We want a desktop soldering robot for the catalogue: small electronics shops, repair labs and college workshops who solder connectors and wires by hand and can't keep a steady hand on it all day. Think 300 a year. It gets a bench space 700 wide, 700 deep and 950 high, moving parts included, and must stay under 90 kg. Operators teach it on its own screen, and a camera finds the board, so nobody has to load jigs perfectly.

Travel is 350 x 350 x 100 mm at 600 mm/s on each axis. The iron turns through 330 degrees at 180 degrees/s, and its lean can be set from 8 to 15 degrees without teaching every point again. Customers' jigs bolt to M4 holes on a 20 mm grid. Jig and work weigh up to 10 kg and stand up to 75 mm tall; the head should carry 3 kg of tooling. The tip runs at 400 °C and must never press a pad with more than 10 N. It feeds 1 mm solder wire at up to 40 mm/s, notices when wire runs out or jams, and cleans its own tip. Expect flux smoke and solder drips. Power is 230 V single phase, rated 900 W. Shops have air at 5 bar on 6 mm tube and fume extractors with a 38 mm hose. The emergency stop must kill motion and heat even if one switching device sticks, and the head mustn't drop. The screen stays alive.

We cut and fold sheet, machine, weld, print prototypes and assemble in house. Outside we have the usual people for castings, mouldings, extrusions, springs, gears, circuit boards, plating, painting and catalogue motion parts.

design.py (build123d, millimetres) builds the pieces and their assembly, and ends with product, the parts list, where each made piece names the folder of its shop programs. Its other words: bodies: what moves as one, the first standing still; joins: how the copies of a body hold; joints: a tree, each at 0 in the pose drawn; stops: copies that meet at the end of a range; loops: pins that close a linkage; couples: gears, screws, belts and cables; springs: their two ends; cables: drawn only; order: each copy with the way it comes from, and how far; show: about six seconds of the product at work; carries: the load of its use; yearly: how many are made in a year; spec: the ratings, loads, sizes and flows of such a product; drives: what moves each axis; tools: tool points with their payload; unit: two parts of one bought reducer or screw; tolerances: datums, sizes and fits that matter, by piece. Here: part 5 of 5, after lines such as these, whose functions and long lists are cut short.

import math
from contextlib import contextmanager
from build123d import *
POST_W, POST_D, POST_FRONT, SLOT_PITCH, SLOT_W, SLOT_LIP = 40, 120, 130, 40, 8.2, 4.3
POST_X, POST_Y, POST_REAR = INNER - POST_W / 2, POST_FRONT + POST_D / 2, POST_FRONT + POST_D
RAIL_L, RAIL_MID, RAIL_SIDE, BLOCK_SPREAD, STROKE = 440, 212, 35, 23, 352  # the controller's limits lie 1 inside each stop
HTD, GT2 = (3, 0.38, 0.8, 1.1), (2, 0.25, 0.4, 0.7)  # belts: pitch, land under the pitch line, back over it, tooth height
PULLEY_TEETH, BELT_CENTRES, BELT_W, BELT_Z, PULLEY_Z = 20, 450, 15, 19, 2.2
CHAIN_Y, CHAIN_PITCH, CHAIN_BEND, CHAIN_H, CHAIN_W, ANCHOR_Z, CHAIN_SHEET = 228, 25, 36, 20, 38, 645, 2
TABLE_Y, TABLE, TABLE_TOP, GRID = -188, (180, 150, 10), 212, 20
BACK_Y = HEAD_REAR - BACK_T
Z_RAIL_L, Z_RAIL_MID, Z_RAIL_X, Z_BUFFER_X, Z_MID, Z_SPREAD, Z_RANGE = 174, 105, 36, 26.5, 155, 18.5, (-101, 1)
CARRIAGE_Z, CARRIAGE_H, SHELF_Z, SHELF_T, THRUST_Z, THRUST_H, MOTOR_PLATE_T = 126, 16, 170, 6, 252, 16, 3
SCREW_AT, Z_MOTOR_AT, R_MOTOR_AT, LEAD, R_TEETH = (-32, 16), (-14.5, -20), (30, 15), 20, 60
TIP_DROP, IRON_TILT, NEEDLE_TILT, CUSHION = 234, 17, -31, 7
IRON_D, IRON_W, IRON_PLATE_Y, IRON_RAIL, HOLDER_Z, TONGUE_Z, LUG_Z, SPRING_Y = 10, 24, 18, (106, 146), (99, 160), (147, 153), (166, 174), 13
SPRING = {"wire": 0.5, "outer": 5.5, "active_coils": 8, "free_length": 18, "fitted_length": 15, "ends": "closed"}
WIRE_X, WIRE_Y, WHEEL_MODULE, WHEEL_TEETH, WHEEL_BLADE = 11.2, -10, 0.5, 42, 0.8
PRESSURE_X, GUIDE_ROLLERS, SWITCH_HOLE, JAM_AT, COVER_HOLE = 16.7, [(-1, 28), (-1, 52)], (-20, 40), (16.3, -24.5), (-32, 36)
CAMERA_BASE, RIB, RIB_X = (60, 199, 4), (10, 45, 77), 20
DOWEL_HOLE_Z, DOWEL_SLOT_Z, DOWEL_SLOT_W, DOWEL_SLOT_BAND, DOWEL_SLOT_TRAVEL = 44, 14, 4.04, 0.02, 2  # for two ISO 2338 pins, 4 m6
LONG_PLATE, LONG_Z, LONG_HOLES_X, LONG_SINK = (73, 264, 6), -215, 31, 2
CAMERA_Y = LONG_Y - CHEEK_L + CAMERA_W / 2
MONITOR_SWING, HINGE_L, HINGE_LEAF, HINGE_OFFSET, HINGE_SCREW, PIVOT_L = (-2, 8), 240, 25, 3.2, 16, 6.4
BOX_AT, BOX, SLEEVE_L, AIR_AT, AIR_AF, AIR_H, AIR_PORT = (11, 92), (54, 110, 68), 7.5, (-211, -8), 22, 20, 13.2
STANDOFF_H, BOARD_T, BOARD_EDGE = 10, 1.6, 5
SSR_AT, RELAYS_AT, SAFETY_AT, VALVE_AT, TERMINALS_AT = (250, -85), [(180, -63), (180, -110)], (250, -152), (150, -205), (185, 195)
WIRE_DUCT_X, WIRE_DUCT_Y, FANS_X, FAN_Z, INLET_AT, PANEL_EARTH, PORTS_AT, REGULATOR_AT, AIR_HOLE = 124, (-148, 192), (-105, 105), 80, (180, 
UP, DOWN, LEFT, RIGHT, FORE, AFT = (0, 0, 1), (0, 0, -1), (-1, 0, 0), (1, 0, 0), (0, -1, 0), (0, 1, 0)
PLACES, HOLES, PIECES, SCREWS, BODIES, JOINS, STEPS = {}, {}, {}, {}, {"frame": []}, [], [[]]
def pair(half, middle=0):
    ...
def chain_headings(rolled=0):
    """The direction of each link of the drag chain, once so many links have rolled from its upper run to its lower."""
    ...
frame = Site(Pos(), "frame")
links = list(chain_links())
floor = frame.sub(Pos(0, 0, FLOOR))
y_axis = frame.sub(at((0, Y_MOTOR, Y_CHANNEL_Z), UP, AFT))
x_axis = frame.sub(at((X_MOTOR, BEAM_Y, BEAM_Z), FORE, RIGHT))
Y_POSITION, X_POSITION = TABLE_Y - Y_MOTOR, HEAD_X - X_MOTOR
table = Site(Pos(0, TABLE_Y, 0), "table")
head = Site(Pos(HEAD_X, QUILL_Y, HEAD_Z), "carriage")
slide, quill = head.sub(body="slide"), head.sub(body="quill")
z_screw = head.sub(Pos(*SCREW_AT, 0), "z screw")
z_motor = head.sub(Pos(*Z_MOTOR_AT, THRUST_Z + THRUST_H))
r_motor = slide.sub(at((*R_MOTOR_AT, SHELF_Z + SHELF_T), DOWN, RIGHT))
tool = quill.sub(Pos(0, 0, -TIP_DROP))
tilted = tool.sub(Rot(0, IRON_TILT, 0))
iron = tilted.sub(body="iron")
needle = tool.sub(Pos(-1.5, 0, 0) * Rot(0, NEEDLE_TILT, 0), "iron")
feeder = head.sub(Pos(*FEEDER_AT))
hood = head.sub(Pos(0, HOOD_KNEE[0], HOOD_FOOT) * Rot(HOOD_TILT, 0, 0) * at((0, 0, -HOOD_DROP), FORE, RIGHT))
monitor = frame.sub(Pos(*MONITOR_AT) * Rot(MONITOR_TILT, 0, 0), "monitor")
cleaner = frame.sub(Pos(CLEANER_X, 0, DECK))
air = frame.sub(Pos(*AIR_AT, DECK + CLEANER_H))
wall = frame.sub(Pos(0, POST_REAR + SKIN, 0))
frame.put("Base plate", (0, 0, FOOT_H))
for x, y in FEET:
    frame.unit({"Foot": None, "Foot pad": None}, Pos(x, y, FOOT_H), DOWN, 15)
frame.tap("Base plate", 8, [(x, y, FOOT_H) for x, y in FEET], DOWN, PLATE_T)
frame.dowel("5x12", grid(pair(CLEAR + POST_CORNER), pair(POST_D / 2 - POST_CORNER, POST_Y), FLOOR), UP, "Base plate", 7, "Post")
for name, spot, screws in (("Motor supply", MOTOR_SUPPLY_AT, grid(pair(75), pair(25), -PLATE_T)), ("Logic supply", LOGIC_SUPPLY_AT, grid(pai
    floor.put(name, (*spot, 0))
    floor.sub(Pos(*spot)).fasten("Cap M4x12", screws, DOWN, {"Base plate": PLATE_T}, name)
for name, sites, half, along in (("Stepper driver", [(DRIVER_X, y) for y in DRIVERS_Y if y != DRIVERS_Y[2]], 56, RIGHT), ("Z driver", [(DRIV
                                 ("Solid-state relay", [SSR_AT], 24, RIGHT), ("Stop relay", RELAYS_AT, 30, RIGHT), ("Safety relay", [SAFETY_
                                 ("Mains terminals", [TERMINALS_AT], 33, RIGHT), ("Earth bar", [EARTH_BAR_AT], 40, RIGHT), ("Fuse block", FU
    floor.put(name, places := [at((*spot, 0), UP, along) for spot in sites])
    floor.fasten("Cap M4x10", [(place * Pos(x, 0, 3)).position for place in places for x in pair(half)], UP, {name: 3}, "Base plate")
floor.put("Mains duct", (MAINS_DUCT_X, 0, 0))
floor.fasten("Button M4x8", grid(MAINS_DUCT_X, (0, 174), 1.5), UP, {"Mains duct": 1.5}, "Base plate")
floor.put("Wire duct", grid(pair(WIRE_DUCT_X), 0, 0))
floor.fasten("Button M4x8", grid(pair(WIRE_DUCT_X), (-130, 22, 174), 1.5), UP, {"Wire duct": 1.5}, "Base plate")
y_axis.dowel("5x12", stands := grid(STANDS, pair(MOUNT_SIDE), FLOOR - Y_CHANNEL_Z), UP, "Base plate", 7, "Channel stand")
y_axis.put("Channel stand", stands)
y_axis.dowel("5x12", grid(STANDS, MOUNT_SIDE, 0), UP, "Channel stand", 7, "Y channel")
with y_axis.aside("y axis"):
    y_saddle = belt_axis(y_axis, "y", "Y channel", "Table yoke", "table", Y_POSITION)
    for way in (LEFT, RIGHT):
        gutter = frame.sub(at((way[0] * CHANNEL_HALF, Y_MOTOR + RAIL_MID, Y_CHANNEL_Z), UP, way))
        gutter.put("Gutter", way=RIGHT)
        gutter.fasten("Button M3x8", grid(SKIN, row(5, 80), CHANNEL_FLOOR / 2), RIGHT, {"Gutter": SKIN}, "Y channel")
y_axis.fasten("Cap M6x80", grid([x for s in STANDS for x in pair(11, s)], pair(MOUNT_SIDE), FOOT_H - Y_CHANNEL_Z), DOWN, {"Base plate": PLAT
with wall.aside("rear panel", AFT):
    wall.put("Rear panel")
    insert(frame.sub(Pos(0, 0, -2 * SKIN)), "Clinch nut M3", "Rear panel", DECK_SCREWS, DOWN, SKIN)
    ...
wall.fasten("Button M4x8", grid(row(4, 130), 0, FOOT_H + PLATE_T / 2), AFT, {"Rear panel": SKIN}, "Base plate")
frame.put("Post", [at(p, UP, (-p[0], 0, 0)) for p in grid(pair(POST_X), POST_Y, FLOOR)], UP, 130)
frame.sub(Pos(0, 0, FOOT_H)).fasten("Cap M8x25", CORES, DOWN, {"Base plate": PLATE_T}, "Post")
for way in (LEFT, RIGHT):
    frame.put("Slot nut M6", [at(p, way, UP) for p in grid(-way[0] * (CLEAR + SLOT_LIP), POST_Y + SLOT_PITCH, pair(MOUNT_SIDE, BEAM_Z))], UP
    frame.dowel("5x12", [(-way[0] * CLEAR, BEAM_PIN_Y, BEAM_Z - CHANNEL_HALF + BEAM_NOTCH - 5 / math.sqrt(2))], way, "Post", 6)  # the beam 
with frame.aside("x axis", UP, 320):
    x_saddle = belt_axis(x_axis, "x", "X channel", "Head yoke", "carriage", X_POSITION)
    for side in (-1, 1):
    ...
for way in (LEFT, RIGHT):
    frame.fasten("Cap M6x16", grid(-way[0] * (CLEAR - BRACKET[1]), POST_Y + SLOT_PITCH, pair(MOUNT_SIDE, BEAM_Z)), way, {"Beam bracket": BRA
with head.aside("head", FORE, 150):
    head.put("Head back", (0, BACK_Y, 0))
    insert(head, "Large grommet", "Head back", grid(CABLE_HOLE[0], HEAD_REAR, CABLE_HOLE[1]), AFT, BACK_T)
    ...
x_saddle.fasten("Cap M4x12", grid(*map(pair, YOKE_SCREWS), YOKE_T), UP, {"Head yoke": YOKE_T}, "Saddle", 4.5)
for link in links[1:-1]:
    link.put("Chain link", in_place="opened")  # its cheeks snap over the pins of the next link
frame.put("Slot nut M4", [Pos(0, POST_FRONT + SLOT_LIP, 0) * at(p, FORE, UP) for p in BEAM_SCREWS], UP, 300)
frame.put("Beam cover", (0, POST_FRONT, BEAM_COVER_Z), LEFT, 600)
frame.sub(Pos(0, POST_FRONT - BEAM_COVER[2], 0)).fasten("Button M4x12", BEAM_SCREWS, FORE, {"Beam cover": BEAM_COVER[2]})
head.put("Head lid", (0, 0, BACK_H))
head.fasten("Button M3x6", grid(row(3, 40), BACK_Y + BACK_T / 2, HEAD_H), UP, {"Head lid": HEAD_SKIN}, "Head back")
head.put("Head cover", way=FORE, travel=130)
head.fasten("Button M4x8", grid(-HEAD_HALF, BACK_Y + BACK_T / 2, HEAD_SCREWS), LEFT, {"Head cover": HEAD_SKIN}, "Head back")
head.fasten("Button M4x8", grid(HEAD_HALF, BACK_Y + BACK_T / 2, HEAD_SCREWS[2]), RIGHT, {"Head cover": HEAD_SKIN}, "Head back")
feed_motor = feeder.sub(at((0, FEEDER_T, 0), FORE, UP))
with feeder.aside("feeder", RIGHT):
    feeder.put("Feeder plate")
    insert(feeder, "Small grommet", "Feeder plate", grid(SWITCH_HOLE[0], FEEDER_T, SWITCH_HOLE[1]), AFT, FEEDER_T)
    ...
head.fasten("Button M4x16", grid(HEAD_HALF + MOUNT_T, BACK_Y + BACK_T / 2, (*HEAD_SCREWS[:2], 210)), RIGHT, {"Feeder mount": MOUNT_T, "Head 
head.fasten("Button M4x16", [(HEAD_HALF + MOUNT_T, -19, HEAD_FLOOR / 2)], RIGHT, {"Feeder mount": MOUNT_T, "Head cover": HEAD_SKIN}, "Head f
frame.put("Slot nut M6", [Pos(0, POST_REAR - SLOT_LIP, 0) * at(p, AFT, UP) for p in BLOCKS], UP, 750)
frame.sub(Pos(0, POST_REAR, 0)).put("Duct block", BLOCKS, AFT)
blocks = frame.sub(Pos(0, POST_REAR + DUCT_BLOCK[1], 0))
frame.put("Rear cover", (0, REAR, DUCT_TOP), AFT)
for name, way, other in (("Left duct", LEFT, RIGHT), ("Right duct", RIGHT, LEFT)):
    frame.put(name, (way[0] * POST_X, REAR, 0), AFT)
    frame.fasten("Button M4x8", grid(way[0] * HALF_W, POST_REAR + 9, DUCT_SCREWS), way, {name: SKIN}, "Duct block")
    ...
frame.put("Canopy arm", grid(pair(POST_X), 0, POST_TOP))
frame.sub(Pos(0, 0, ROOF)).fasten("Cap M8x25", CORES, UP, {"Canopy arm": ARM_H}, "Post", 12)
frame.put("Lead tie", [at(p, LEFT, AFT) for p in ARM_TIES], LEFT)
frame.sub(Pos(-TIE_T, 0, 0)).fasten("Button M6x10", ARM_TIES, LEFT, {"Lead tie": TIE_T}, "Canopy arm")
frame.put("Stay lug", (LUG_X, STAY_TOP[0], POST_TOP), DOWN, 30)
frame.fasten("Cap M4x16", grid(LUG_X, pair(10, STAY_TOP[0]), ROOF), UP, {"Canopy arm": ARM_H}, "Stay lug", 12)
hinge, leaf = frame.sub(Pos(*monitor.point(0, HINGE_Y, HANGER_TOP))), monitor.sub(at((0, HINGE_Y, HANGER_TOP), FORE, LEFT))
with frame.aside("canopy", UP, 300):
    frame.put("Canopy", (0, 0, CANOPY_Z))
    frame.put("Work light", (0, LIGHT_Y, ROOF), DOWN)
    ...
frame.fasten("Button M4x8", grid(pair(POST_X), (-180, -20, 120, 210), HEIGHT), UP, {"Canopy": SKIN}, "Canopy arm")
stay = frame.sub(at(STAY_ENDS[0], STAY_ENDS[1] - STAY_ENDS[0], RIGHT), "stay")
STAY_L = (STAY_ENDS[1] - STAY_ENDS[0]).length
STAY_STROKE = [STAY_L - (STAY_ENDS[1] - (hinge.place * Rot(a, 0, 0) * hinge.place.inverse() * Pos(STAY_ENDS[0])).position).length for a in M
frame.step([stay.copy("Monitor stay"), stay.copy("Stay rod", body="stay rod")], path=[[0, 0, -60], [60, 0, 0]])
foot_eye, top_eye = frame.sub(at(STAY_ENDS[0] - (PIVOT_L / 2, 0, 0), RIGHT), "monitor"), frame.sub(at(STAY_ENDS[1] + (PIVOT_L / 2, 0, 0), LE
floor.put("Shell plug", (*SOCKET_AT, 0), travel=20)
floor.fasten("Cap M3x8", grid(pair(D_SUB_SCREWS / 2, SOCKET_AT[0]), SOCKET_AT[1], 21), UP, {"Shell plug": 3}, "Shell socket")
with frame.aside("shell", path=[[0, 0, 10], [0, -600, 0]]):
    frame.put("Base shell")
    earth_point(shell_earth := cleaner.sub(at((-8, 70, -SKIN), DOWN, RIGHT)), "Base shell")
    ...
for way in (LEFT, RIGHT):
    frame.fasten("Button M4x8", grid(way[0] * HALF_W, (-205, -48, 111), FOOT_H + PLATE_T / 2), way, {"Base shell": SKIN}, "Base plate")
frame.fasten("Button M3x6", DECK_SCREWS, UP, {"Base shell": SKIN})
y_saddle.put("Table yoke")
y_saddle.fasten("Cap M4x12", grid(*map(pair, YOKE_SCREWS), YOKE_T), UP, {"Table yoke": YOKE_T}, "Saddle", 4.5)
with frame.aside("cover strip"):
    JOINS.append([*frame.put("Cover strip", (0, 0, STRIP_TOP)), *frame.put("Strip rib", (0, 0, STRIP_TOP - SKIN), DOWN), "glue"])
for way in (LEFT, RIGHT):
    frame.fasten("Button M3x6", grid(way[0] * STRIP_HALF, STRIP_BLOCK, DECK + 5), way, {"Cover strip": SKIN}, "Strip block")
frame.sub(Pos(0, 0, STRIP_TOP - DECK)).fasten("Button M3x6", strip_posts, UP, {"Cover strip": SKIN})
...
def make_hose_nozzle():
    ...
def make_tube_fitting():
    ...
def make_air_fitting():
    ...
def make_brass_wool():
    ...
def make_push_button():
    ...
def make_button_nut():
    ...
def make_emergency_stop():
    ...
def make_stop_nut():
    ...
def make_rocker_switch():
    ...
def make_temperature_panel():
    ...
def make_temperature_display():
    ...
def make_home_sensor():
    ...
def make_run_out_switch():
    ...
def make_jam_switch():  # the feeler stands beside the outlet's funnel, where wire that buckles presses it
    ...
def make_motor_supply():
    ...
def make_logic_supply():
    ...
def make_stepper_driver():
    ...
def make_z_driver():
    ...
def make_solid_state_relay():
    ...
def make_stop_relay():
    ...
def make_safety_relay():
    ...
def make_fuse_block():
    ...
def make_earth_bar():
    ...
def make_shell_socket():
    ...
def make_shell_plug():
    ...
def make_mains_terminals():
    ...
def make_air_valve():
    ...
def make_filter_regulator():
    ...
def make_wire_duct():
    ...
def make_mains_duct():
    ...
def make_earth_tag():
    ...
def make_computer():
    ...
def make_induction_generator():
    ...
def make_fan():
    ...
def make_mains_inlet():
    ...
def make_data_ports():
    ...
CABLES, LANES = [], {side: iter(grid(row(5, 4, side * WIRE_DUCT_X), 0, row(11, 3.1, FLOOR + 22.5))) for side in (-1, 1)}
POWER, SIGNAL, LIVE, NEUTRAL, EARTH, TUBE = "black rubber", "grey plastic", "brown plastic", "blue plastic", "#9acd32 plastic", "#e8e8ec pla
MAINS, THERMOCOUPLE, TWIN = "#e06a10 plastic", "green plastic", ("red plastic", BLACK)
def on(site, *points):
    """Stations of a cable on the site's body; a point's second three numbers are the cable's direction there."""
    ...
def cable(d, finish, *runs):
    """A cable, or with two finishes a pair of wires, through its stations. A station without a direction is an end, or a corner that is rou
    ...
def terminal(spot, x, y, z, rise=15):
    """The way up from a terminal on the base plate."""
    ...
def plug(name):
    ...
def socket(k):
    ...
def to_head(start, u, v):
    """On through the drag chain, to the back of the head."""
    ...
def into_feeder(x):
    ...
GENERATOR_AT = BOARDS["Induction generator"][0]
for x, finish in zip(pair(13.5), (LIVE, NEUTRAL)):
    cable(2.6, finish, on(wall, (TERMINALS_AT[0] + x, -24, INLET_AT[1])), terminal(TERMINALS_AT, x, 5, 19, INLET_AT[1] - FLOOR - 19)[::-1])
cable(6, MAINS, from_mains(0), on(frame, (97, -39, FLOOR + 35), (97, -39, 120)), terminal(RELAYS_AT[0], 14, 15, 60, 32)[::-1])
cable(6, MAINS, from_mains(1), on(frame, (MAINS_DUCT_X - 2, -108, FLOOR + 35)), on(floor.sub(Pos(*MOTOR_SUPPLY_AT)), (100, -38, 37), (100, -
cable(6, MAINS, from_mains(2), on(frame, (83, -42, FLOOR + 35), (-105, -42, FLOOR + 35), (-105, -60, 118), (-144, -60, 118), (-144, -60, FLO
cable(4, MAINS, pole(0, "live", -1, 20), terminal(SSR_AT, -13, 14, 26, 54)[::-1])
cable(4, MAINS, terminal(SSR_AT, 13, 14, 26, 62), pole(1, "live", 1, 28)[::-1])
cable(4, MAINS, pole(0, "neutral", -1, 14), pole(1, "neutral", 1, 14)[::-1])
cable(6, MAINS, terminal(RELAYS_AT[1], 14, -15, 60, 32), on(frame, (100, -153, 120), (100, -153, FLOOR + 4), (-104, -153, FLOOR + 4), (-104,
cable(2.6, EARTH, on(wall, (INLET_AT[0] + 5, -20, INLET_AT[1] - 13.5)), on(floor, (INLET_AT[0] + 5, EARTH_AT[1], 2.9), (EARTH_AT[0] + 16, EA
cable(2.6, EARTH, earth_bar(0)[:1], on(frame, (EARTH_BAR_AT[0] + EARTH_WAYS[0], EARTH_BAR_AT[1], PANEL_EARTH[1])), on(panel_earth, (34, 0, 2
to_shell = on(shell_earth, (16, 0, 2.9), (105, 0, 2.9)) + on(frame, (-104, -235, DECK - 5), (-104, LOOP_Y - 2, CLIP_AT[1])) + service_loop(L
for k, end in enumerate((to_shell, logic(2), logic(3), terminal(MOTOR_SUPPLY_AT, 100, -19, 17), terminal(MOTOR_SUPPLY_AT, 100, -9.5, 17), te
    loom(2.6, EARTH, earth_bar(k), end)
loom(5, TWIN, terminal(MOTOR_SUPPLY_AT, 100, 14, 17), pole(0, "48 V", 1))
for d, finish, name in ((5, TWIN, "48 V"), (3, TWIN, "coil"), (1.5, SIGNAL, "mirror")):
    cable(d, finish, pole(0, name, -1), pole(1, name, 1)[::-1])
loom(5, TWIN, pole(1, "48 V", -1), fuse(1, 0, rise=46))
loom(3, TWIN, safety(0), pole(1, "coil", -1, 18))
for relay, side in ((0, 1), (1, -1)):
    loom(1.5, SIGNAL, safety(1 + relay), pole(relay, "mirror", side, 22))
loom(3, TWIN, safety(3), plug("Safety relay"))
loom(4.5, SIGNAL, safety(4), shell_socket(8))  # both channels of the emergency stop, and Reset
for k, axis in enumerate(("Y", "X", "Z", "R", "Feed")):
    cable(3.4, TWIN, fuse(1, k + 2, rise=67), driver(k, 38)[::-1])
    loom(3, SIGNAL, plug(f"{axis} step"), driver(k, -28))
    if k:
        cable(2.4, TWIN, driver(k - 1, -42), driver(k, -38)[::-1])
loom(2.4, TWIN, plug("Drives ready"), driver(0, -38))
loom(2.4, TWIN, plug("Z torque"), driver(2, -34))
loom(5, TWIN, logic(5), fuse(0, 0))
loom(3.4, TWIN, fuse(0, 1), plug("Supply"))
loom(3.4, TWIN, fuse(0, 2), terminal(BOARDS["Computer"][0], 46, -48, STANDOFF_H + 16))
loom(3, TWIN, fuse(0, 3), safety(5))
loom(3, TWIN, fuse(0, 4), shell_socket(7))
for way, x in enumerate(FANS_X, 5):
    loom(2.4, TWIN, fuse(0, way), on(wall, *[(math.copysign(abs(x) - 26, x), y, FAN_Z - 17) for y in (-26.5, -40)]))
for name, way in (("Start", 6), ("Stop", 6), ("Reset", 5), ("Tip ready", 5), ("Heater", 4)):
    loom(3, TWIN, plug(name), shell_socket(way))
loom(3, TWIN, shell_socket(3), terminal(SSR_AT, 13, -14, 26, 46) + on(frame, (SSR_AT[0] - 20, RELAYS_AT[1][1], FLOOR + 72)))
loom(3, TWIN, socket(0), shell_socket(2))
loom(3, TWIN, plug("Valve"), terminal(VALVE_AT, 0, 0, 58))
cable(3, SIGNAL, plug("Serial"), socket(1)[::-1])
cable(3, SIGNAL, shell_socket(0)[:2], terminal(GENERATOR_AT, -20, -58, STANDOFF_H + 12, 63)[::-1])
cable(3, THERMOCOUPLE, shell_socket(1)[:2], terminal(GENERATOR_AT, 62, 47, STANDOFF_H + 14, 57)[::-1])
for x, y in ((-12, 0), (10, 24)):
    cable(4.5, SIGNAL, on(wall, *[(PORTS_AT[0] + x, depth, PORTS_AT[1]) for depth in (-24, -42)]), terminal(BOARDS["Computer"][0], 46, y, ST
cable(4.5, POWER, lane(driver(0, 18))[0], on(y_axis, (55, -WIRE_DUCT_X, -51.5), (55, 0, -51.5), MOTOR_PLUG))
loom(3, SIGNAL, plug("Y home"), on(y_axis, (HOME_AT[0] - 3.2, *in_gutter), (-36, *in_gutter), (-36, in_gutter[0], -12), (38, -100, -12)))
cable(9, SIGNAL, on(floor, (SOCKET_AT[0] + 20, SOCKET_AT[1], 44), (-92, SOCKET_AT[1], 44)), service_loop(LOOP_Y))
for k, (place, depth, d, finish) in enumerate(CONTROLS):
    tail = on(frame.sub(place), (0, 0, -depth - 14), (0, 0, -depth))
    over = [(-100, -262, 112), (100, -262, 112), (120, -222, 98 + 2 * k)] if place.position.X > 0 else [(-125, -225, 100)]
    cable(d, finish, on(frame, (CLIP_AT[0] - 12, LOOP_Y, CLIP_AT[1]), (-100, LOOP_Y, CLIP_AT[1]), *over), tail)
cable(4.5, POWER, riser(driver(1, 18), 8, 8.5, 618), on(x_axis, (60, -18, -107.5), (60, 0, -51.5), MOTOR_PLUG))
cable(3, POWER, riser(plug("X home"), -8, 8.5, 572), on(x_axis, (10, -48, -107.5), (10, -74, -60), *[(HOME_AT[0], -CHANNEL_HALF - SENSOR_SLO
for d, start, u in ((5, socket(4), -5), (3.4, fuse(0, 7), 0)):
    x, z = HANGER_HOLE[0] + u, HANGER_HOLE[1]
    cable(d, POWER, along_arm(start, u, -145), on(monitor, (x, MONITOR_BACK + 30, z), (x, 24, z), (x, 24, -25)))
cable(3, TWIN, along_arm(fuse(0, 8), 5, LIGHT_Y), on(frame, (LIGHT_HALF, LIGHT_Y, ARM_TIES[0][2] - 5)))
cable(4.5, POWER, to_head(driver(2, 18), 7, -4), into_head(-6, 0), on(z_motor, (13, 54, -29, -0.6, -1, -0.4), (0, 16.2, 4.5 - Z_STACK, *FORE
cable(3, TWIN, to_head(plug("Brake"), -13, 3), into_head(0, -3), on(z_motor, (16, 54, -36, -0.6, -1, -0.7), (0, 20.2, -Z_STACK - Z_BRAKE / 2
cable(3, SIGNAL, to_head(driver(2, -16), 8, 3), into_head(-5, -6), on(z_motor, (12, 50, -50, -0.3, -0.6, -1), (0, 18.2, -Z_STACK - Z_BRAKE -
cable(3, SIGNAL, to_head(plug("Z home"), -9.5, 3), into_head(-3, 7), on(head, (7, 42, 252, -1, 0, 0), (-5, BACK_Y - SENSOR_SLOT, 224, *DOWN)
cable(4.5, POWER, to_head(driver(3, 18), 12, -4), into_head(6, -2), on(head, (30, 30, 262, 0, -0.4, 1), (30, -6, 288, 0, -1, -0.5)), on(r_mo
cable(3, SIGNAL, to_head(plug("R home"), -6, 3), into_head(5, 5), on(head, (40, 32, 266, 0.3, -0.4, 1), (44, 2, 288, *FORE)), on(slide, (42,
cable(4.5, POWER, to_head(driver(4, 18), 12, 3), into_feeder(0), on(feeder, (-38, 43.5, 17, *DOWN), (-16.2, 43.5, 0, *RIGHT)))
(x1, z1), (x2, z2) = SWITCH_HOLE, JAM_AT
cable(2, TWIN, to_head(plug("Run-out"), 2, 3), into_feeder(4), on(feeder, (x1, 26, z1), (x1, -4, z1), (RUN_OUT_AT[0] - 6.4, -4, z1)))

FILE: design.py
cable(2, TWIN, to_head(plug("Jam"), 5, 3), into_feeder(-4)[:2], on(feeder, (-40, 56, 80, *DOWN), (-40, 56, 20), (x2, 56, 20), (x2, 56, z2 - 15), (x2, -3, z2 - 15), (x2, -3, z2 - 6.4)))
cable(5, POWER, to_head(terminal(GENERATOR_AT, 62, 40, STANDOFF_H + 14), 1.5, -4), on(head, (20, 104, 220, *RIGHT), (79, 56, 170, 0, -0.2, -1), (80, 52, 128, *DOWN), (144, 50, 45, *DOWN), (157, 4, -100, 0, -0.1, -1), (132, -6, -125, *LEFT)),
      on(iron.sub(Rot(0, -IRON_TILT, 0)), (86, -12, 146, -1, -0.2, 1.5), (62, -24, 164, -1, -0.3, 0), (48, -26, 143, *DOWN), (76, -8, 124, 1, 0.5, 0), (113, 0, 160, *UP), (94, 0, 185, -1, 0, 0.2)),
      on(iron.sub(Pos(0, 0, HOLDER_Z[1] + 7) * Rot(0, 40, 0)), (0, 0, 34, *DOWN)))
# The feed tube's loop bows forward, with slack for the whole of Z and R
MARKER = on(head, (114, -36, -34, -0.25, -0.8, -0.6), (100, -82, -49, -0.3, -0.95, -0.1))
cable(4, "white plastic", on(feeder, *[(WIRE_X, WIRE_Y, TUBE_START[2] - z, *DOWN) for z in (2, 14)]), MARKER, on(head, (71, -158, -97, -0.3, 0.1, -1), (56, -124, -130, -0.2, 1, -0.3)),
      on(iron.sub(Rot(0, -IRON_TILT, 0)), (-4, -21, 133, -1, 0.8, 0.5), (-34, -8, 141, -1, 0.2, 0), (-58, 0, 116, *DOWN)), on(needle, (0, 0, 96, *DOWN), (0, 0, 82, *DOWN)))
cable(5.5, "white plastic", MARKER)  # the tube's marker sleeve

# Camera and dome: one wrapped bundle along the head's left side
WRAP = [(-62, 54, 198, -0.1, -1, -0.4), (-63.5, 4, 146, 0, -1, -1), (-53, -60, 102, 0.3, -1, -0.5)]
for d, start, u, (x, z), end in ((6, socket(2), -11, (0, 2.6), (6.5, 0, 52)), (5, socket(3), -4.5, (0, -3), (-7, 0, 43))):
    wrapped = on(head, *[(p[0] + x, p[1] + z * p[5], p[2] - z * p[4], *p[3:]) for p in WRAP])
    cable(d, POWER, to_head(start, u, -4), on(head, (-58, 74, 202 + z, -0.3, -1, 0)), wrapped, on(head, (-26, -135, 80 + z, 0.4, -1, -0.2)), on(camera, (*end, *DOWN)))
cable(3, POWER, to_head(plug("Dome"), -2.5, 3), on(head, (-58, 74, 194, -0.3, -1, 0), *[(p[0] - 4, *p[1:]) for p in WRAP], (-51, -78, 40, *DOWN), (-70, -86, -120, -0.1, -0.2, -1), (-94, -120, -195, 0, -1, -1.2), (-76.2, CAMERA_Y + 44, LONG_Z - 6, 1, -0.6, 0)))
cable(14.5, "#707076 plastic", on(head, *WRAP))

# Air
inlet, outlet = (on(floor.sub(Pos(*VALVE_AT)), (x, 14, 16), (x, 50, 16)) for x in pair(9))
cable(6, TUBE, on(wall, (REGULATOR_AT[0] + 20, 28, AIR_HOLE[1]), (AIR_HOLE[0], 28, AIR_HOLE[1])), on(frame, (AIR_HOLE[0], 140, AIR_HOLE[1]), (80, 90, 73), (80, -110, 73), (150, -122, 76)), inlet[::-1])
cable(6, TUBE, outlet, on(frame, (159, -140, 86), (-95, -140, 86), (-95, 100, 86), (-POST_X, 100, 86), (-POST_X, POST_FRONT + 7.5, 86), (-POST_X, POST_FRONT + 7.5, 150, *UP), (-POST_X, POST_FRONT - 16, 175, *FORE)),
      on(air, (-AIR_AF / 2 - 20, 0, AIR_PORT, *RIGHT), (-AIR_AF / 2 - 4, 0, AIR_PORT, *RIGHT)))

# ---------------------------------------------------------------- Assembly

def copies(name, piece):
    return [place * piece for place in PLACES[name]]


if __name__ == "__main__":
    assembly = Compound(children=[
        *copies("Base plate", make_base_plate()),  # Base plate
        *copies("Foot", make_foot()),  # Foot
        *copies("Foot pad", make_foot_pad()),  # Foot pad
        *copies("Motor supply", make_motor_supply()),  # Motor supply
        *copies("Logic supply", make_logic_supply()),  # Logic supply
        *copies("Stepper driver", make_stepper_driver()),  # Stepper driver
        *copies("Z driver", make_z_driver()),  # Z driver
        *copies("Solid-state relay", make_solid_state_relay()),  # Solid-state relay
        *copies("Stop relay", make_stop_relay()),  # Stop relay
        *copies("Safety relay", make_safety_relay()),  # Safety relay
        *copies("Air valve", make_air_valve()),  # Air valve
        *copies("Mains terminals", make_mains_terminals()),  # Mains terminals
        *copies("Earth bar", make_earth_bar()),  # Earth bar
        *copies("Fuse block", make_fuse_block()),  # Fuse block
        *copies("Shell socket", make_shell_socket()),  # Shell socket
        *copies("Mains duct", make_mains_duct()),  # Mains duct
        *copies("Wire duct", make_wire_duct()),  # Wire duct
        *copies("Toothed washer", make_toothed_washer()),  # Toothed washer
        *copies("Earth tag", make_earth_tag()),  # Earth tag
        *copies("Standoff", make_standoff()),  # Standoff
        *copies("Computer", make_computer()),  # Computer
        *copies("Motion card", make_motion_card()),  # Motion card
        *copies("Induction generator", make_induction_generator()),  # Induction generator
        *copies("Channel stand", make_channel_stand()),  # Channel stand
        *copies("Y channel", make_y_channel()),  # Y channel
        *copies("Axis motor", make_axis_motor()),  # Axis motor
        *copies("Axis motor shaft", make_axis_motor_shaft()),  # Axis motor shaft
        *copies("Drive pulley", make_drive_pulley()),  # Drive pulley
        *copies("Idler hub", make_idler_hub()),  # Idler hub
        *copies("Idler wheel", make_idler_wheel()),  # Idler wheel
        *copies("Washer M5", make_washer_m5()),  # Washer M5
        *copies("Lock nut M5", make_lock_nut_m5()),  # Lock nut M5
        *copies("Axis belt", make_axis_belt()),  # Axis belt
        *copies("Belt clamp", make_belt_clamp()),  # Belt clamp
        *copies("Belt jaw", make_belt_jaw()),  # Belt jaw
        *copies("Rail 15", make_rail_15()),  # Rail 15
        *copies("Guide block 15", make_guide_block_15()),  # Guide block 15
        *copies("Stop block", make_stop_block()),  # Stop block
        *copies("Bumper", make_bumper()),  # Bumper
        *copies("Home sensor", make_home_sensor()),  # Home sensor
        *copies("Saddle", make_saddle()),  # Saddle
        *copies("Axis flag", make_axis_flag()),  # Axis flag
        *copies("Gutter", make_gutter()),  # Gutter
        *copies("Rear panel", make_rear_panel()),  # Rear panel
        *copies("Clinch nut M3", make_clinch_nut_m3()),  # Clinch nut M3
        *copies("Grommet", grommet("Grommet")),  # Grommet
        *copies("Fan", make_fan()),  # Fan
        *copies("Mains inlet", make_mains_inlet()),  # Mains inlet
        *copies("Data ports", make_data_ports()),  # Data ports
        *copies("Lock nut M4", make_lock_nut_m4()),  # Lock nut M4
        *copies("Filter regulator", make_filter_regulator()),  # Filter regulator
        *copies("Post", make_post()),  # Post
        *copies("Slot nut M6", make_slot_nut_m6()),  # Slot nut M6
        *copies("X channel", make_x_channel()),  # X channel
        *copies("Beam bracket", make_beam_bracket()),  # Beam bracket
        *copies("Chain anchor", make_chain_anchor()),  # Chain anchor
        *copies("Chain end", make_chain_end()),  # Chain end
        *copies("Head back", make_head_back()),  # Head back
        *copies("Large grommet", grommet("Large grommet")),  # Large grommet
        *copies("Rail 12", make_rail_12()),  # Rail 12
        *copies("Guide block 12", make_guide_block_12()),  # Guide block 12
        *copies("Buffer", make_buffer()),  # Buffer
        *copies("Z plate", make_z_plate()),  # Z plate
        *copies("Z flag", make_z_flag()),  # Z flag
        *copies("Z carriage", make_z_carriage()),  # Z carriage
        *copies("Quill housing", make_quill_housing()),  # Quill housing
        *copies("Quill bearing outer", make_quill_bearing_outer()),  # Quill bearing outer
        *copies("Quill bearing inner", make_quill_bearing_inner()),  # Quill bearing inner
        *copies("Quill", make_quill()),  # Quill
        *copies("Disc spring", make_disc_spring()),  # Disc spring
        *copies("Quill pulley", make_quill_pulley()),  # Quill pulley
        *copies("R flag", make_r_flag()),  # R flag
        *copies("Ball nut", make_ball_nut()),  # Ball nut
        *copies("Ball screw", make_ball_screw()),  # Ball screw
        *copies("R motor shelf", make_r_motor_shelf()),  # R motor shelf
        *copies("Small grommet", grommet("Small grommet")),  # Small grommet
        *copies("Small motor", make_small_motor()),  # Small motor
        *copies("Small motor shaft", make_small_motor_shaft()),  # Small motor shaft
        *copies("Small pulley", make_small_pulley()),  # Small pulley
        *copies("R belt", make_r_belt()),  # R belt
        *copies("Thrust block", make_thrust_block()),  # Thrust block
        *copies("Screw bearing outer", make_screw_bearing_outer()),  # Screw bearing outer
        *copies("Screw bearing inner", make_screw_bearing_inner()),  # Screw bearing inner
        *copies("Bearing lock nut", make_bearing_lock_nut()),  # Bearing lock nut
        *copies("Z motor plate", make_z_motor_plate()),  # Z motor plate
        *copies("Z motor", make_z_motor()),  # Z motor
        *copies("Z motor shaft", make_z_motor_shaft()),  # Z motor shaft
        *copies("Z belt", make_z_belt()),  # Z belt
        *copies("Head floor", make_head_floor()),  # Head floor
        *copies("Head pillar", make_head_pillar()),  # Head pillar
        *copies("Head yoke", make_head_yoke()),  # Head yoke
        *copies("Chain bracket", make_chain_bracket()),  # Chain bracket
        *copies("Chain link", make_chain_link()),  # Chain link
        *copies("Slot nut M4", make_slot_nut_m4()),  # Slot nut M4
        *copies("Beam cover", make_beam_cover()),  # Beam cover
        *copies("Head lid", make_head_lid()),  # Head lid
        *copies("Head cover", make_head_cover()),  # Head cover
        *copies("Feeder plate", make_feeder_plate()),  # Feeder plate
        *copies("Roller slide", make_roller_slide()),  # Roller slide
        *copies("Feed wheel", make_feed_wheel()),  # Feed wheel
        *copies("Run-out switch", make_run_out_switch()),  # Run-out switch
        *copies("Inlet guide", make_inlet_guide()),  # Inlet guide
        *copies("Roller hub", make_roller_hub()),  # Roller hub
        *copies("Roller", make_roller()),  # Roller
        *copies("Spacer sleeve", make_spacer_sleeve()),  # Spacer sleeve
        *copies("Jam switch", make_jam_switch()),  # Jam switch
        *copies("Outlet guide", make_outlet_guide()),  # Outlet guide
        *copies("Outlet nozzle", make_outlet_nozzle()),  # Outlet nozzle
        *copies("Tube fitting", make_tube_fitting()),  # Tube fitting
        *copies("Feeder cover", make_feeder_cover()),  # Feeder cover
        *copies("Feeder mount", make_feeder_mount()),  # Feeder mount
        *copies("Spool spindle", make_spool_spindle()),  # Spool spindle
        *copies("Spool collar", make_spool_collar()),  # Spool collar
        *copies("Drag washer", make_drag_washer()),  # Drag washer
        *copies("Duct block", make_duct_block()),  # Duct block
        *copies("Loom tie", make_loom_tie()),  # Loom tie
        *copies("Lead tie", make_lead_tie()),  # Lead tie
        *copies("Rear cover", make_rear_cover()),  # Rear cover
        *copies("Left duct", make_left_duct()),  # Left duct
        *copies("Outer slot cover", slot_cover("Outer slot cover")),  # Outer slot cover
        *copies("Inner slot cover", slot_cover("Inner slot cover")),  # Inner slot cover
        *copies("Front slot cover", slot_cover("Front slot cover")),  # Front slot cover
        *copies("Top slot cover", slot_cover("Top slot cover")),  # Top slot cover
        *copies("Right duct", make_right_duct()),  # Right duct
        *copies("Canopy arm", make_canopy_arm()),  # Canopy arm
        *copies("Stay lug", make_stay_lug()),  # Stay lug
        *copies("Canopy", make_canopy()),  # Canopy
        *copies("Work light", make_work_light()),  # Work light
        *copies("Monitor hanger", make_monitor_hanger()),  # Monitor hanger
        *copies("Clinch nut M4", make_clinch_nut_m4()),  # Clinch nut M4
        *copies("Monitor", make_monitor()),  # Monitor
        *copies("Screen", make_screen()),  # Screen
        *copies("Monitor hinge", make_monitor_hinge()),  # Monitor hinge
        *copies("Monitor hinge leaf", make_monitor_hinge_leaf()),  # Monitor hinge leaf
        *copies("Stay spacer", make_stay_spacer()),  # Stay spacer
        *copies("Monitor stay", make_monitor_stay()),  # Monitor stay
        *copies("Stay rod", make_stay_rod()),  # Stay rod
        *copies("Pivot sleeve", make_pivot_sleeve()),  # Pivot sleeve
        *copies("Thick washer", make_thick_washer()),  # Thick washer
        *copies("Shell plug", make_shell_plug()),  # Shell plug
        *copies("Base shell", make_base_shell()),  # Base shell
        *copies("Harness clip", make_harness_clip()),  # Harness clip
        *copies("Strip block", make_strip_block()),  # Strip block
        *copies("Strip post", make_strip_post()),  # Strip post
        *copies("Push button", make_push_button()),  # Push button
        *copies("Button nut", make_button_nut()),  # Button nut
        *copies("Emergency stop", make_emergency_stop()),  # Emergency stop
        *copies("Stop nut", make_stop_nut()),  # Stop nut
        *copies("Rocker switch", make_rocker_switch()),  # Rocker switch
        *copies("Temperature panel", make_temperature_panel()),  # Temperature panel
        *copies("Temperature display", make_temperature_display()),  # Temperature display
        *copies("Cleaner base", make_cleaner_base()),  # Cleaner base
        *copies("Air block", make_air_block()),  # Air block
        *copies("Air fitting", make_air_fitting()),  # Air fitting
        *copies("Hose valve", make_hose_valve()),  # Hose valve
        *copies("Jointed hose", make_jointed_hose()),  # Jointed hose
        *copies("Hose nozzle", make_hose_nozzle()),  # Hose nozzle
        *copies("Cleaner box", make_cleaner_box()),  # Cleaner box
        *copies("Brass wool", make_brass_wool()),  # Brass wool
        *copies("Cleaner lid", make_cleaner_lid()),  # Cleaner lid
        *copies("Table yoke", make_table_yoke()),  # Table yoke
        *copies("Cover strip", make_cover_strip()),  # Cover strip
        *copies("Strip rib", make_strip_rib()),  # Strip rib
        *copies("Riser", make_riser()),  # Riser
        *copies("Table", make_table()),  # Table
        *copies("Fixture", make_fixture()),  # Fixture
        *copies("Board stop", make_board_stop()),  # Board stop
        *copies("Iron plate", make_iron_plate()),  # Iron plate
        *copies("Rail 9", make_rail_9()),  # Rail 9
        *copies("Guide block 9", make_guide_block_9()),  # Guide block 9
        *copies("Iron holder", make_iron_holder()),  # Iron holder
        *copies("Cushion spring", make_cushion_spring()),  # Cushion spring
        *copies("Iron", make_iron()),  # Iron
        *copies("Needle bar", make_needle_bar()),  # Needle bar
        *copies("Tip", make_tip()),  # Tip
        *copies("Sleeve nut", make_sleeve_nut()),  # Sleeve nut
        *copies("Needle rod", make_needle_rod()),  # Needle rod
        *copies("Needle link", make_needle_link()),  # Needle link
        *copies("Needle clamp", make_needle_clamp()),  # Needle clamp
        *copies("Needle", make_needle()),  # Needle
        *copies("Arc", make_arc()),  # Arc
        *copies("Arc hanger", make_arc_hanger()),  # Arc hanger
        *copies("Hood bracket", make_hood_bracket()),  # Hood bracket
        *copies("Hood carrier", make_hood_carrier()),  # Hood carrier
        *copies("Fume hood", make_fume_hood()),  # Fume hood
        *copies("Camera base", make_camera_base()),  # Camera base
        *copies("Camera rib", make_camera_rib()),  # Camera rib
        *copies("Long plate", make_long_plate()),  # Long plate
        *copies("Dome fork", make_dome_fork()),  # Dome fork
        *copies("Dome light", make_dome_light()),  # Dome light
        *copies("Tie mount", make_tie_mount()),  # Tie mount
        *copies("Camera plate", make_camera_plate()),  # Camera plate
        *copies("Camera cheek", make_camera_cheek()),  # Camera cheek
        *copies("Camera", make_camera()),  # Camera
        *copies("Lens", make_lens()),  # Lens
        *copies("Lens ring", make_lens_ring()),  # Lens ring
        *copies("Camera plug", make_camera_plug()),  # Camera plug
        *copies("Dowel 3x10", make_dowel("Dowel 3x10")),  # Dowel 3x10
        *copies("Dowel 4x10", make_dowel("Dowel 4x10")),  # Dowel 4x10
        *copies("Dowel 5x12", make_dowel("Dowel 5x12")),  # Dowel 5x12
        *copies("Button screw M3x4", make_screw("Button screw M3x4")),  # Button screw M3x4
        *copies("Button screw M3x6", make_screw("Button screw M3x6")),  # Button screw M3x6
        *copies("Button screw M3x8", make_screw("Button screw M3x8")),  # Button screw M3x8
        *copies("Button screw M3x10", make_screw("Button screw M3x10")),  # Button screw M3x10
        *copies("Button screw M3x12", make_screw("Button screw M3x12")),  # Button screw M3x12
        *copies("Button screw M3x20", make_screw("Button screw M3x20")),  # Button screw M3x20
        *copies("Button screw M4x6", make_screw("Button screw M4x6")),  # Button screw M4x6
        *copies("Button screw M4x8", make_screw("Button screw M4x8")),  # Button screw M4x8
        *copies("Button screw M4x10", make_screw("Button screw M4x10")),  # Button screw M4x10
        *copies("Button screw M4x12", make_screw("Button screw M4x12")),  # Button screw M4x12
        *copies("Button screw M4x16", make_screw("Button screw M4x16")),  # Button screw M4x16
        *copies("Button screw M6x10", make_screw("Button screw M6x10")),  # Button screw M6x10
        *copies("Cap screw M2x10", make_screw("Cap screw M2x10")),  # Cap screw M2x10
        *copies("Cap screw M2x16", make_screw("Cap screw M2x16")),  # Cap screw M2x16
        *copies("Cap screw M3x6", make_screw("Cap screw M3x6")),  # Cap screw M3x6
        *copies("Cap screw M3x8", make_screw("Cap screw M3x8")),  # Cap screw M3x8
        *copies("Cap screw M3x10", make_screw("Cap screw M3x10")),  # Cap screw M3x10
        *copies("Cap screw M3x12", make_screw("Cap screw M3x12")),  # Cap screw M3x12
        *copies("Cap screw M3x14", make_screw("Cap screw M3x14")),  # Cap screw M3x14
        *copies("Cap screw M3x16", make_screw("Cap screw M3x16")),  # Cap screw M3x16
        *copies("Cap screw M3x20", make_screw("Cap screw M3x20")),  # Cap screw M3x20
        *copies("Cap screw M4x10", make_screw("Cap screw M4x10")),  # Cap screw M4x10
        *copies("Cap screw M4x12", make_screw("Cap screw M4x12")),  # Cap screw M4x12
        *copies("Cap screw M4x14", make_screw("Cap screw M4x14")),  # Cap screw M4x14
        *copies("Cap screw M4x16", make_screw("Cap screw M4x16")),  # Cap screw M4x16
        *copies("Cap screw M4x20", make_screw("Cap screw M4x20")),  # Cap screw M4x20
        *copies("Cap screw M4x30", make_screw("Cap screw M4x30")),  # Cap screw M4x30
        *copies("Cap screw M5x10", make_screw("Cap screw M5x10")),  # Cap screw M5x10
        *copies("Cap screw M5x40", make_screw("Cap screw M5x40")),  # Cap screw M5x40
        *copies("Cap screw M6x16", make_screw("Cap screw M6x16")),  # Cap screw M6x16
        *copies("Cap screw M6x25", make_screw("Cap screw M6x25")),  # Cap screw M6x25

        *copies("Cap screw M6x80", make_screw("Cap screw M6x80")),  # Cap screw M6x80
        *copies("Cap screw M8x25", make_screw("Cap screw M8x25")),  # Cap screw M8x25
        *copies("Set screw M3x4", make_screw("Set screw M3x4")),  # Set screw M3x4
        *copies("Set screw M3x6", make_screw("Set screw M3x6")),  # Set screw M3x6
        *copies("Set screw M4x4", make_screw("Set screw M4x4")),  # Set screw M4x4
        *copies("Set screw M4x6", make_screw("Set screw M4x6")),  # Set screw M4x6
        *copies("Sunk screw M3x6", make_screw("Sunk screw M3x6")),  # Sunk screw M3x6
        *copies("Sunk screw M4x12", make_screw("Sunk screw M4x12")),  # Sunk screw M4x12
        *copies("Sunk screw M4x16", make_screw("Sunk screw M4x16")),  # Sunk screw M4x16
        *copies("Sunk screw M5x16", make_screw("Sunk screw M5x16")),  # Sunk screw M5x16
    ])

# ---------------------------------------------------------------- Product

for name, table_of_holes in HOLES.items():
    tapped = [thread(d, mouth, tuple(Vector(mouth) - Vector(way) * (depth + 0.5 * (kind == "tapped"))), False) for mouth, way, kind, d, depth, _ in table_of_holes if kind in ("tapped", "set")]
    if tapped and "bought" in PIECES[name] or name == "Outlet guide":
        PIECES[name]["threads"] = PIECES[name].get("threads", []) + tapped


def joint(name, kind, on, site, point=(0, 0, 0), way=UP, moves=None, **words):
    return {"name": name, "type": kind, "on": on, "moves": moves or name, "at": site.point(*point), "axis": site.way(way), **words}


def travel(position):
    return [end - position for end in pair(STROKE / 2, RAIL_MID)]


def chain_bends(rolled):
    headings = chain_headings(rolled)
    return [after - before for before, after in zip(headings, headings[1:])]


def traverse(*stations):
    for rolled in stations:
        bends = [(link.body, now - drawn) for link, now, drawn in zip(links[1:-1], chain_bends(rolled), chain_bends(0))]
        yield {"move": {"x": 2 * CHAIN_PITCH * rolled, **dict(bends[1:-1])}, "seconds": 0.25, "steady": True}


product = {
    "name": "Desktop vision soldering robot",
    "yearly": 300,
    "pieces": PIECES,
    "bodies": BODIES,
    "joins": JOINS,
    "joints": [
        joint("y", "slide", "frame", y_saddle, way=RIGHT, moves="table", range=travel(Y_POSITION)),
        joint("x", "slide", "frame", x_saddle, way=RIGHT, moves="carriage", range=travel(X_POSITION)),
        joint("z", "slide", "carriage", head, (0, BACK_Y, Z_MID), moves="slide", range=list(Z_RANGE)),
        joint("r", "hinge", "slide", head, (0, 0, CARRIAGE_Z), moves="quill", range=[-165, 165]),
        joint("cushion", "slide", "quill", tilted, (0, SPRING_Y, IRON_RAIL[0]), moves="iron", range=[0, CUSHION]),
        joint("feed", "hinge", "carriage", feed_motor, way=DOWN, moves="feed wheel"),
        *[joint(f"{axis} {wheel}", "hinge", "frame", site, (x, 0, BELT_Z)) for axis, site in (("y", y_axis), ("x", x_axis)) for wheel, x in (("rotor", 0), ("idler", BELT_CENTRES))],
        joint("z screw", "hinge", "carriage", z_screw, (0, 0, THRUST_Z)),
        joint("z rotor", "hinge", "carriage", z_motor),
        joint("r rotor", "hinge", "slide", r_motor, way=DOWN),
        joint("monitor", "hinge", "frame", hinge, way=RIGHT, range=list(MONITOR_SWING), holds_by=["Stay rod-1", "Monitor stay-1"]),
        joint("stay", "hinge", "frame", stay, (0, 0, STAY_L), RIGHT),
        joint("stay rod", "slide", "stay", stay, (0, 0, PISTON[0]), range=STAY_STROKE),
        joint("pressure roller", "hinge", "carriage", feeder, (PRESSURE_X, WIRE_Y, 0), AFT),
        *[joint(f"guide roller {k + 1}", "hinge", "carriage", feeder, (x, WIRE_Y, z), AFT) for k, (x, z) in enumerate(GUIDE_ROLLERS)],
        *[joint(link.body, "hinge", before.body, link, way=FORE, range=[-1 - bend, CHAIN_BEND + 2 - bend], limp=True) for before, link, bend in zip(links, links[1:-1], chain_bends(0))],
    ],
    "loops": [{"between": [links[-2].body, "carriage"], "at": links[-1].point(0, 0, 0), "axis": list(FORE)}, {"between": ["stay rod", "monitor"], "at": stay.point(0, 0, 0), "axis": list(RIGHT)}],
    "stops": [
        *[{"joint": axis, "at": travel(position)[end], "between": [f"Saddle-{k + 1}", f"Bumper-{4 * k + 2 * end + 1}"]} for k, (axis, position) in enumerate((("y", Y_POSITION), ("x", X_POSITION))) for end in (0, 1)],
        *[{"joint": "z", "at": Z_RANGE[end], "between": [f"Guide block 12-{end + 1}", f"Buffer-{end + 1}"]} for end in (0, 1)],
        *[{"joint": "monitor", "at": end, "between": ["Stay rod-1", "Monitor stay-1"]} for end in MONITOR_SWING],
        {"joint": "cushion", "at": 0, "between": ["Guide block 9-1", "Iron plate-1"]},
        {"joint": "cushion", "at": CUSHION, "between": ["Iron holder-1", CUSHION_STOP]},
    ],
    "couples": [
        *[{"follows": f"{axis} rotor", "drive": axis, "ratio": -360 / (PULLEY_TEETH * HTD[0]), "between": [f"Drive pulley-{k}", f"Belt clamp-{k}"], "belt": f"Axis belt-{k}"} for k, axis in ((1, "y"), (2, "x"))],
        *[{"follows": f"{axis} idler", "drive": f"{axis} rotor", "between": [f"Idler wheel-{k}", f"Drive pulley-{k}"], "belt": f"Axis belt-{k}"} for k, axis in ((1, "y"), (2, "x"))],
        {"follows": "z screw", "drive": "z", "ratio": -360 / LEAD, "between": ["Ball screw-1", "Ball nut-1"], "unit": True},
        {"follows": "z rotor", "drive": "z screw", "between": ["Small pulley-2", "Small pulley-3"], "belt": "Z belt-1"},
        {"follows": "r rotor", "drive": "r", "between": ["Small pulley-1", "Quill pulley-1"], "belt": "R belt-1"},
    ],
    "springs": [{"copy": "Cushion spring-1", "from": ["iron", tilted.point(0, SPRING_Y, LUG_Z[0] - SPRING["fitted_length"])], "to": ["quill", tilted.point(0, SPRING_Y, LUG_Z[0])]}],
    "drives": [
        {"joint": "y", "by": ["Axis motor-1", "Axis motor shaft-1"], "rated": 63, "peak": 125, "speed": 600},
        {"joint": "x", "by": ["Axis motor-2", "Axis motor shaft-2"], "rated": 63, "peak": 125, "speed": 600},
        # Z runs closed loop: at 1,800 rpm on 48 V its motor gives about 0.37 N m, and the lift with 3 kg takes 0.26
        {"joint": "z", "by": ["Z motor-1", "Z motor shaft-1"], "rated": 78, "peak": 155, "speed": 600, "brake": True},
        {"joint": "r", "by": ["Small motor-1", "Small motor shaft-1"], "rated": 0.63, "peak": 1.26, "speed": 180},
        {"joint": "feed", "by": ["Small motor-2", "Small motor shaft-2"], "rated": 0.21, "peak": 0.42, "speed": 260},
    ],
    "tools": [{"on": "Tip-1", "at": tool.point(0, 0, 0), "payload_kg": 3}, {"on": "Table-1", "at": table.point(0, 0, TABLE_TOP), "payload_kg": 10}],
    "carries": [{"on": ["Table-1"], "newtons": 100}],
    "tolerances": {"Camera base": {"features": [{"at": [x, -CAMERA_BASE[2] / 2, DOWEL_SLOT_Z], "place": DOWEL_SLOT_BAND / 2} for x in pair(DOWEL_SLOT_W / 2)]}},  # the dowel slot's flanks
    # 230 V, 6.3 A, in sheathed cables with a duct of their own: fused inlet > mains terminals > both supplies, and > stop relay 1 > solid-state relay > stop relay 2 > induction generator.
    # 48 V, 7.3 A: motor supply > both stop relays in series > fuse block 2 (4 A each) > five 4.2 A drivers > Y and X motors (2.8 A), Z motor (3 A, encoder to its driver), R and feed motors (1.7 A).
    # 24 V, 6.5 A: logic supply > fuse block 1 > computer (3.15 A), motion card and monitor (2 A each), work light, each fan, safety relay, rocker switch with temperature panel (1 A each). The card makes its own 5 V.
    # Card outputs: step and direction to each driver; Z brake, air valve, heater enable, dome light. RS-232 to the computer's COM port.
    # Card inputs: four home sensors, two wire switches, start, stop, reset, the safety relay, tip ready, and the five drivers' ready contacts in series. The power button goes to the computer.
    # Card plugs: only leads of one pin-out share a plug. JST VH for the supply, XA for the brake's chain, PH for dome, valve, heater and RS-232, XH for inputs and drivers.
    # Stop: each closed contact of the emergency stop is one channel of the safety relay. At once it drops the Z brake's rail, at which the card brakes every axis; 0.3 s later it drops both stop relays.
    #   It closes again only on Reset, and only if the mirror contacts show that both stop relays had opened.
    # Z brake: its rail also runs through the Z driver's brake contact, so it closes whenever that driver has no supply, is disabled or has lost its position.
    # Heat: the iron's lead carries coil, earth and thermocouple; the thermocouple runs on to the temperature panel, which sets the generator's power, 260 W at most.
    #   The panel's ready contact lets the card feed wire; its limit contact (too hot, sensor broken, rocker off) lies in the solid-state relay's control lead.
    # Earth: inlet > its own tag on the base plate > earth bar > one terminal each for shell, rear panel, both supplies, both 0 V rails and the generator, whose lead earths the iron.
    # The shell carries nothing above 24 V; its controls share one 25-core harness with a plug.
    # The leads of the X axis and of the head run up the left duct, the head's on through the drag chain; those of the monitor and the work light up the right duct.
    "cables": CABLES,
    "order": STEPS[0],
    "show": [
        *traverse(1, 2),
        {"move": {"y": 50}, "seconds": 0.3},
        {"light": True, "seconds": 0.3},
        {"move": {"y": 225, "r": 60}, "seconds": 0.6},
        *traverse(3),
        {"move": {"z": -86}, "seconds": 0.4},
        {"move": {"feed": 70}, "seconds": 0.3},
        {"move": {"y": 270, "feed": 230}, "seconds": 0.7},
        {"move": {"z": -50}, "seconds": 0.2},
        *traverse(4),
        {"move": {"r": -70}, "seconds": 0.8},
        {"move": {"z": -86, "feed": 320}, "seconds": 0.4},
        {"move": {"z": 0}, "seconds": 0.3},
        {"move": {"y": 0, "r": 0}, "seconds": 0.7},
        *traverse(3, 2, 1, 0),
    ],
    "spec": {"size": [600, 594, 854], "grams": 75000, "volts": 230, "watts": 900, "hot": {"Tip-1": 400},
             "flows": [{"of": "air", "bar": 5, "in": air.point(-AIR_AF / 2 - 2, 0, AIR_PORT), "out": air.point(*HOSE_PATH @ 1 + HOSE_PATH % 1 * 18 + (0, 0, AIR_H)), "bore": 2}]},
}
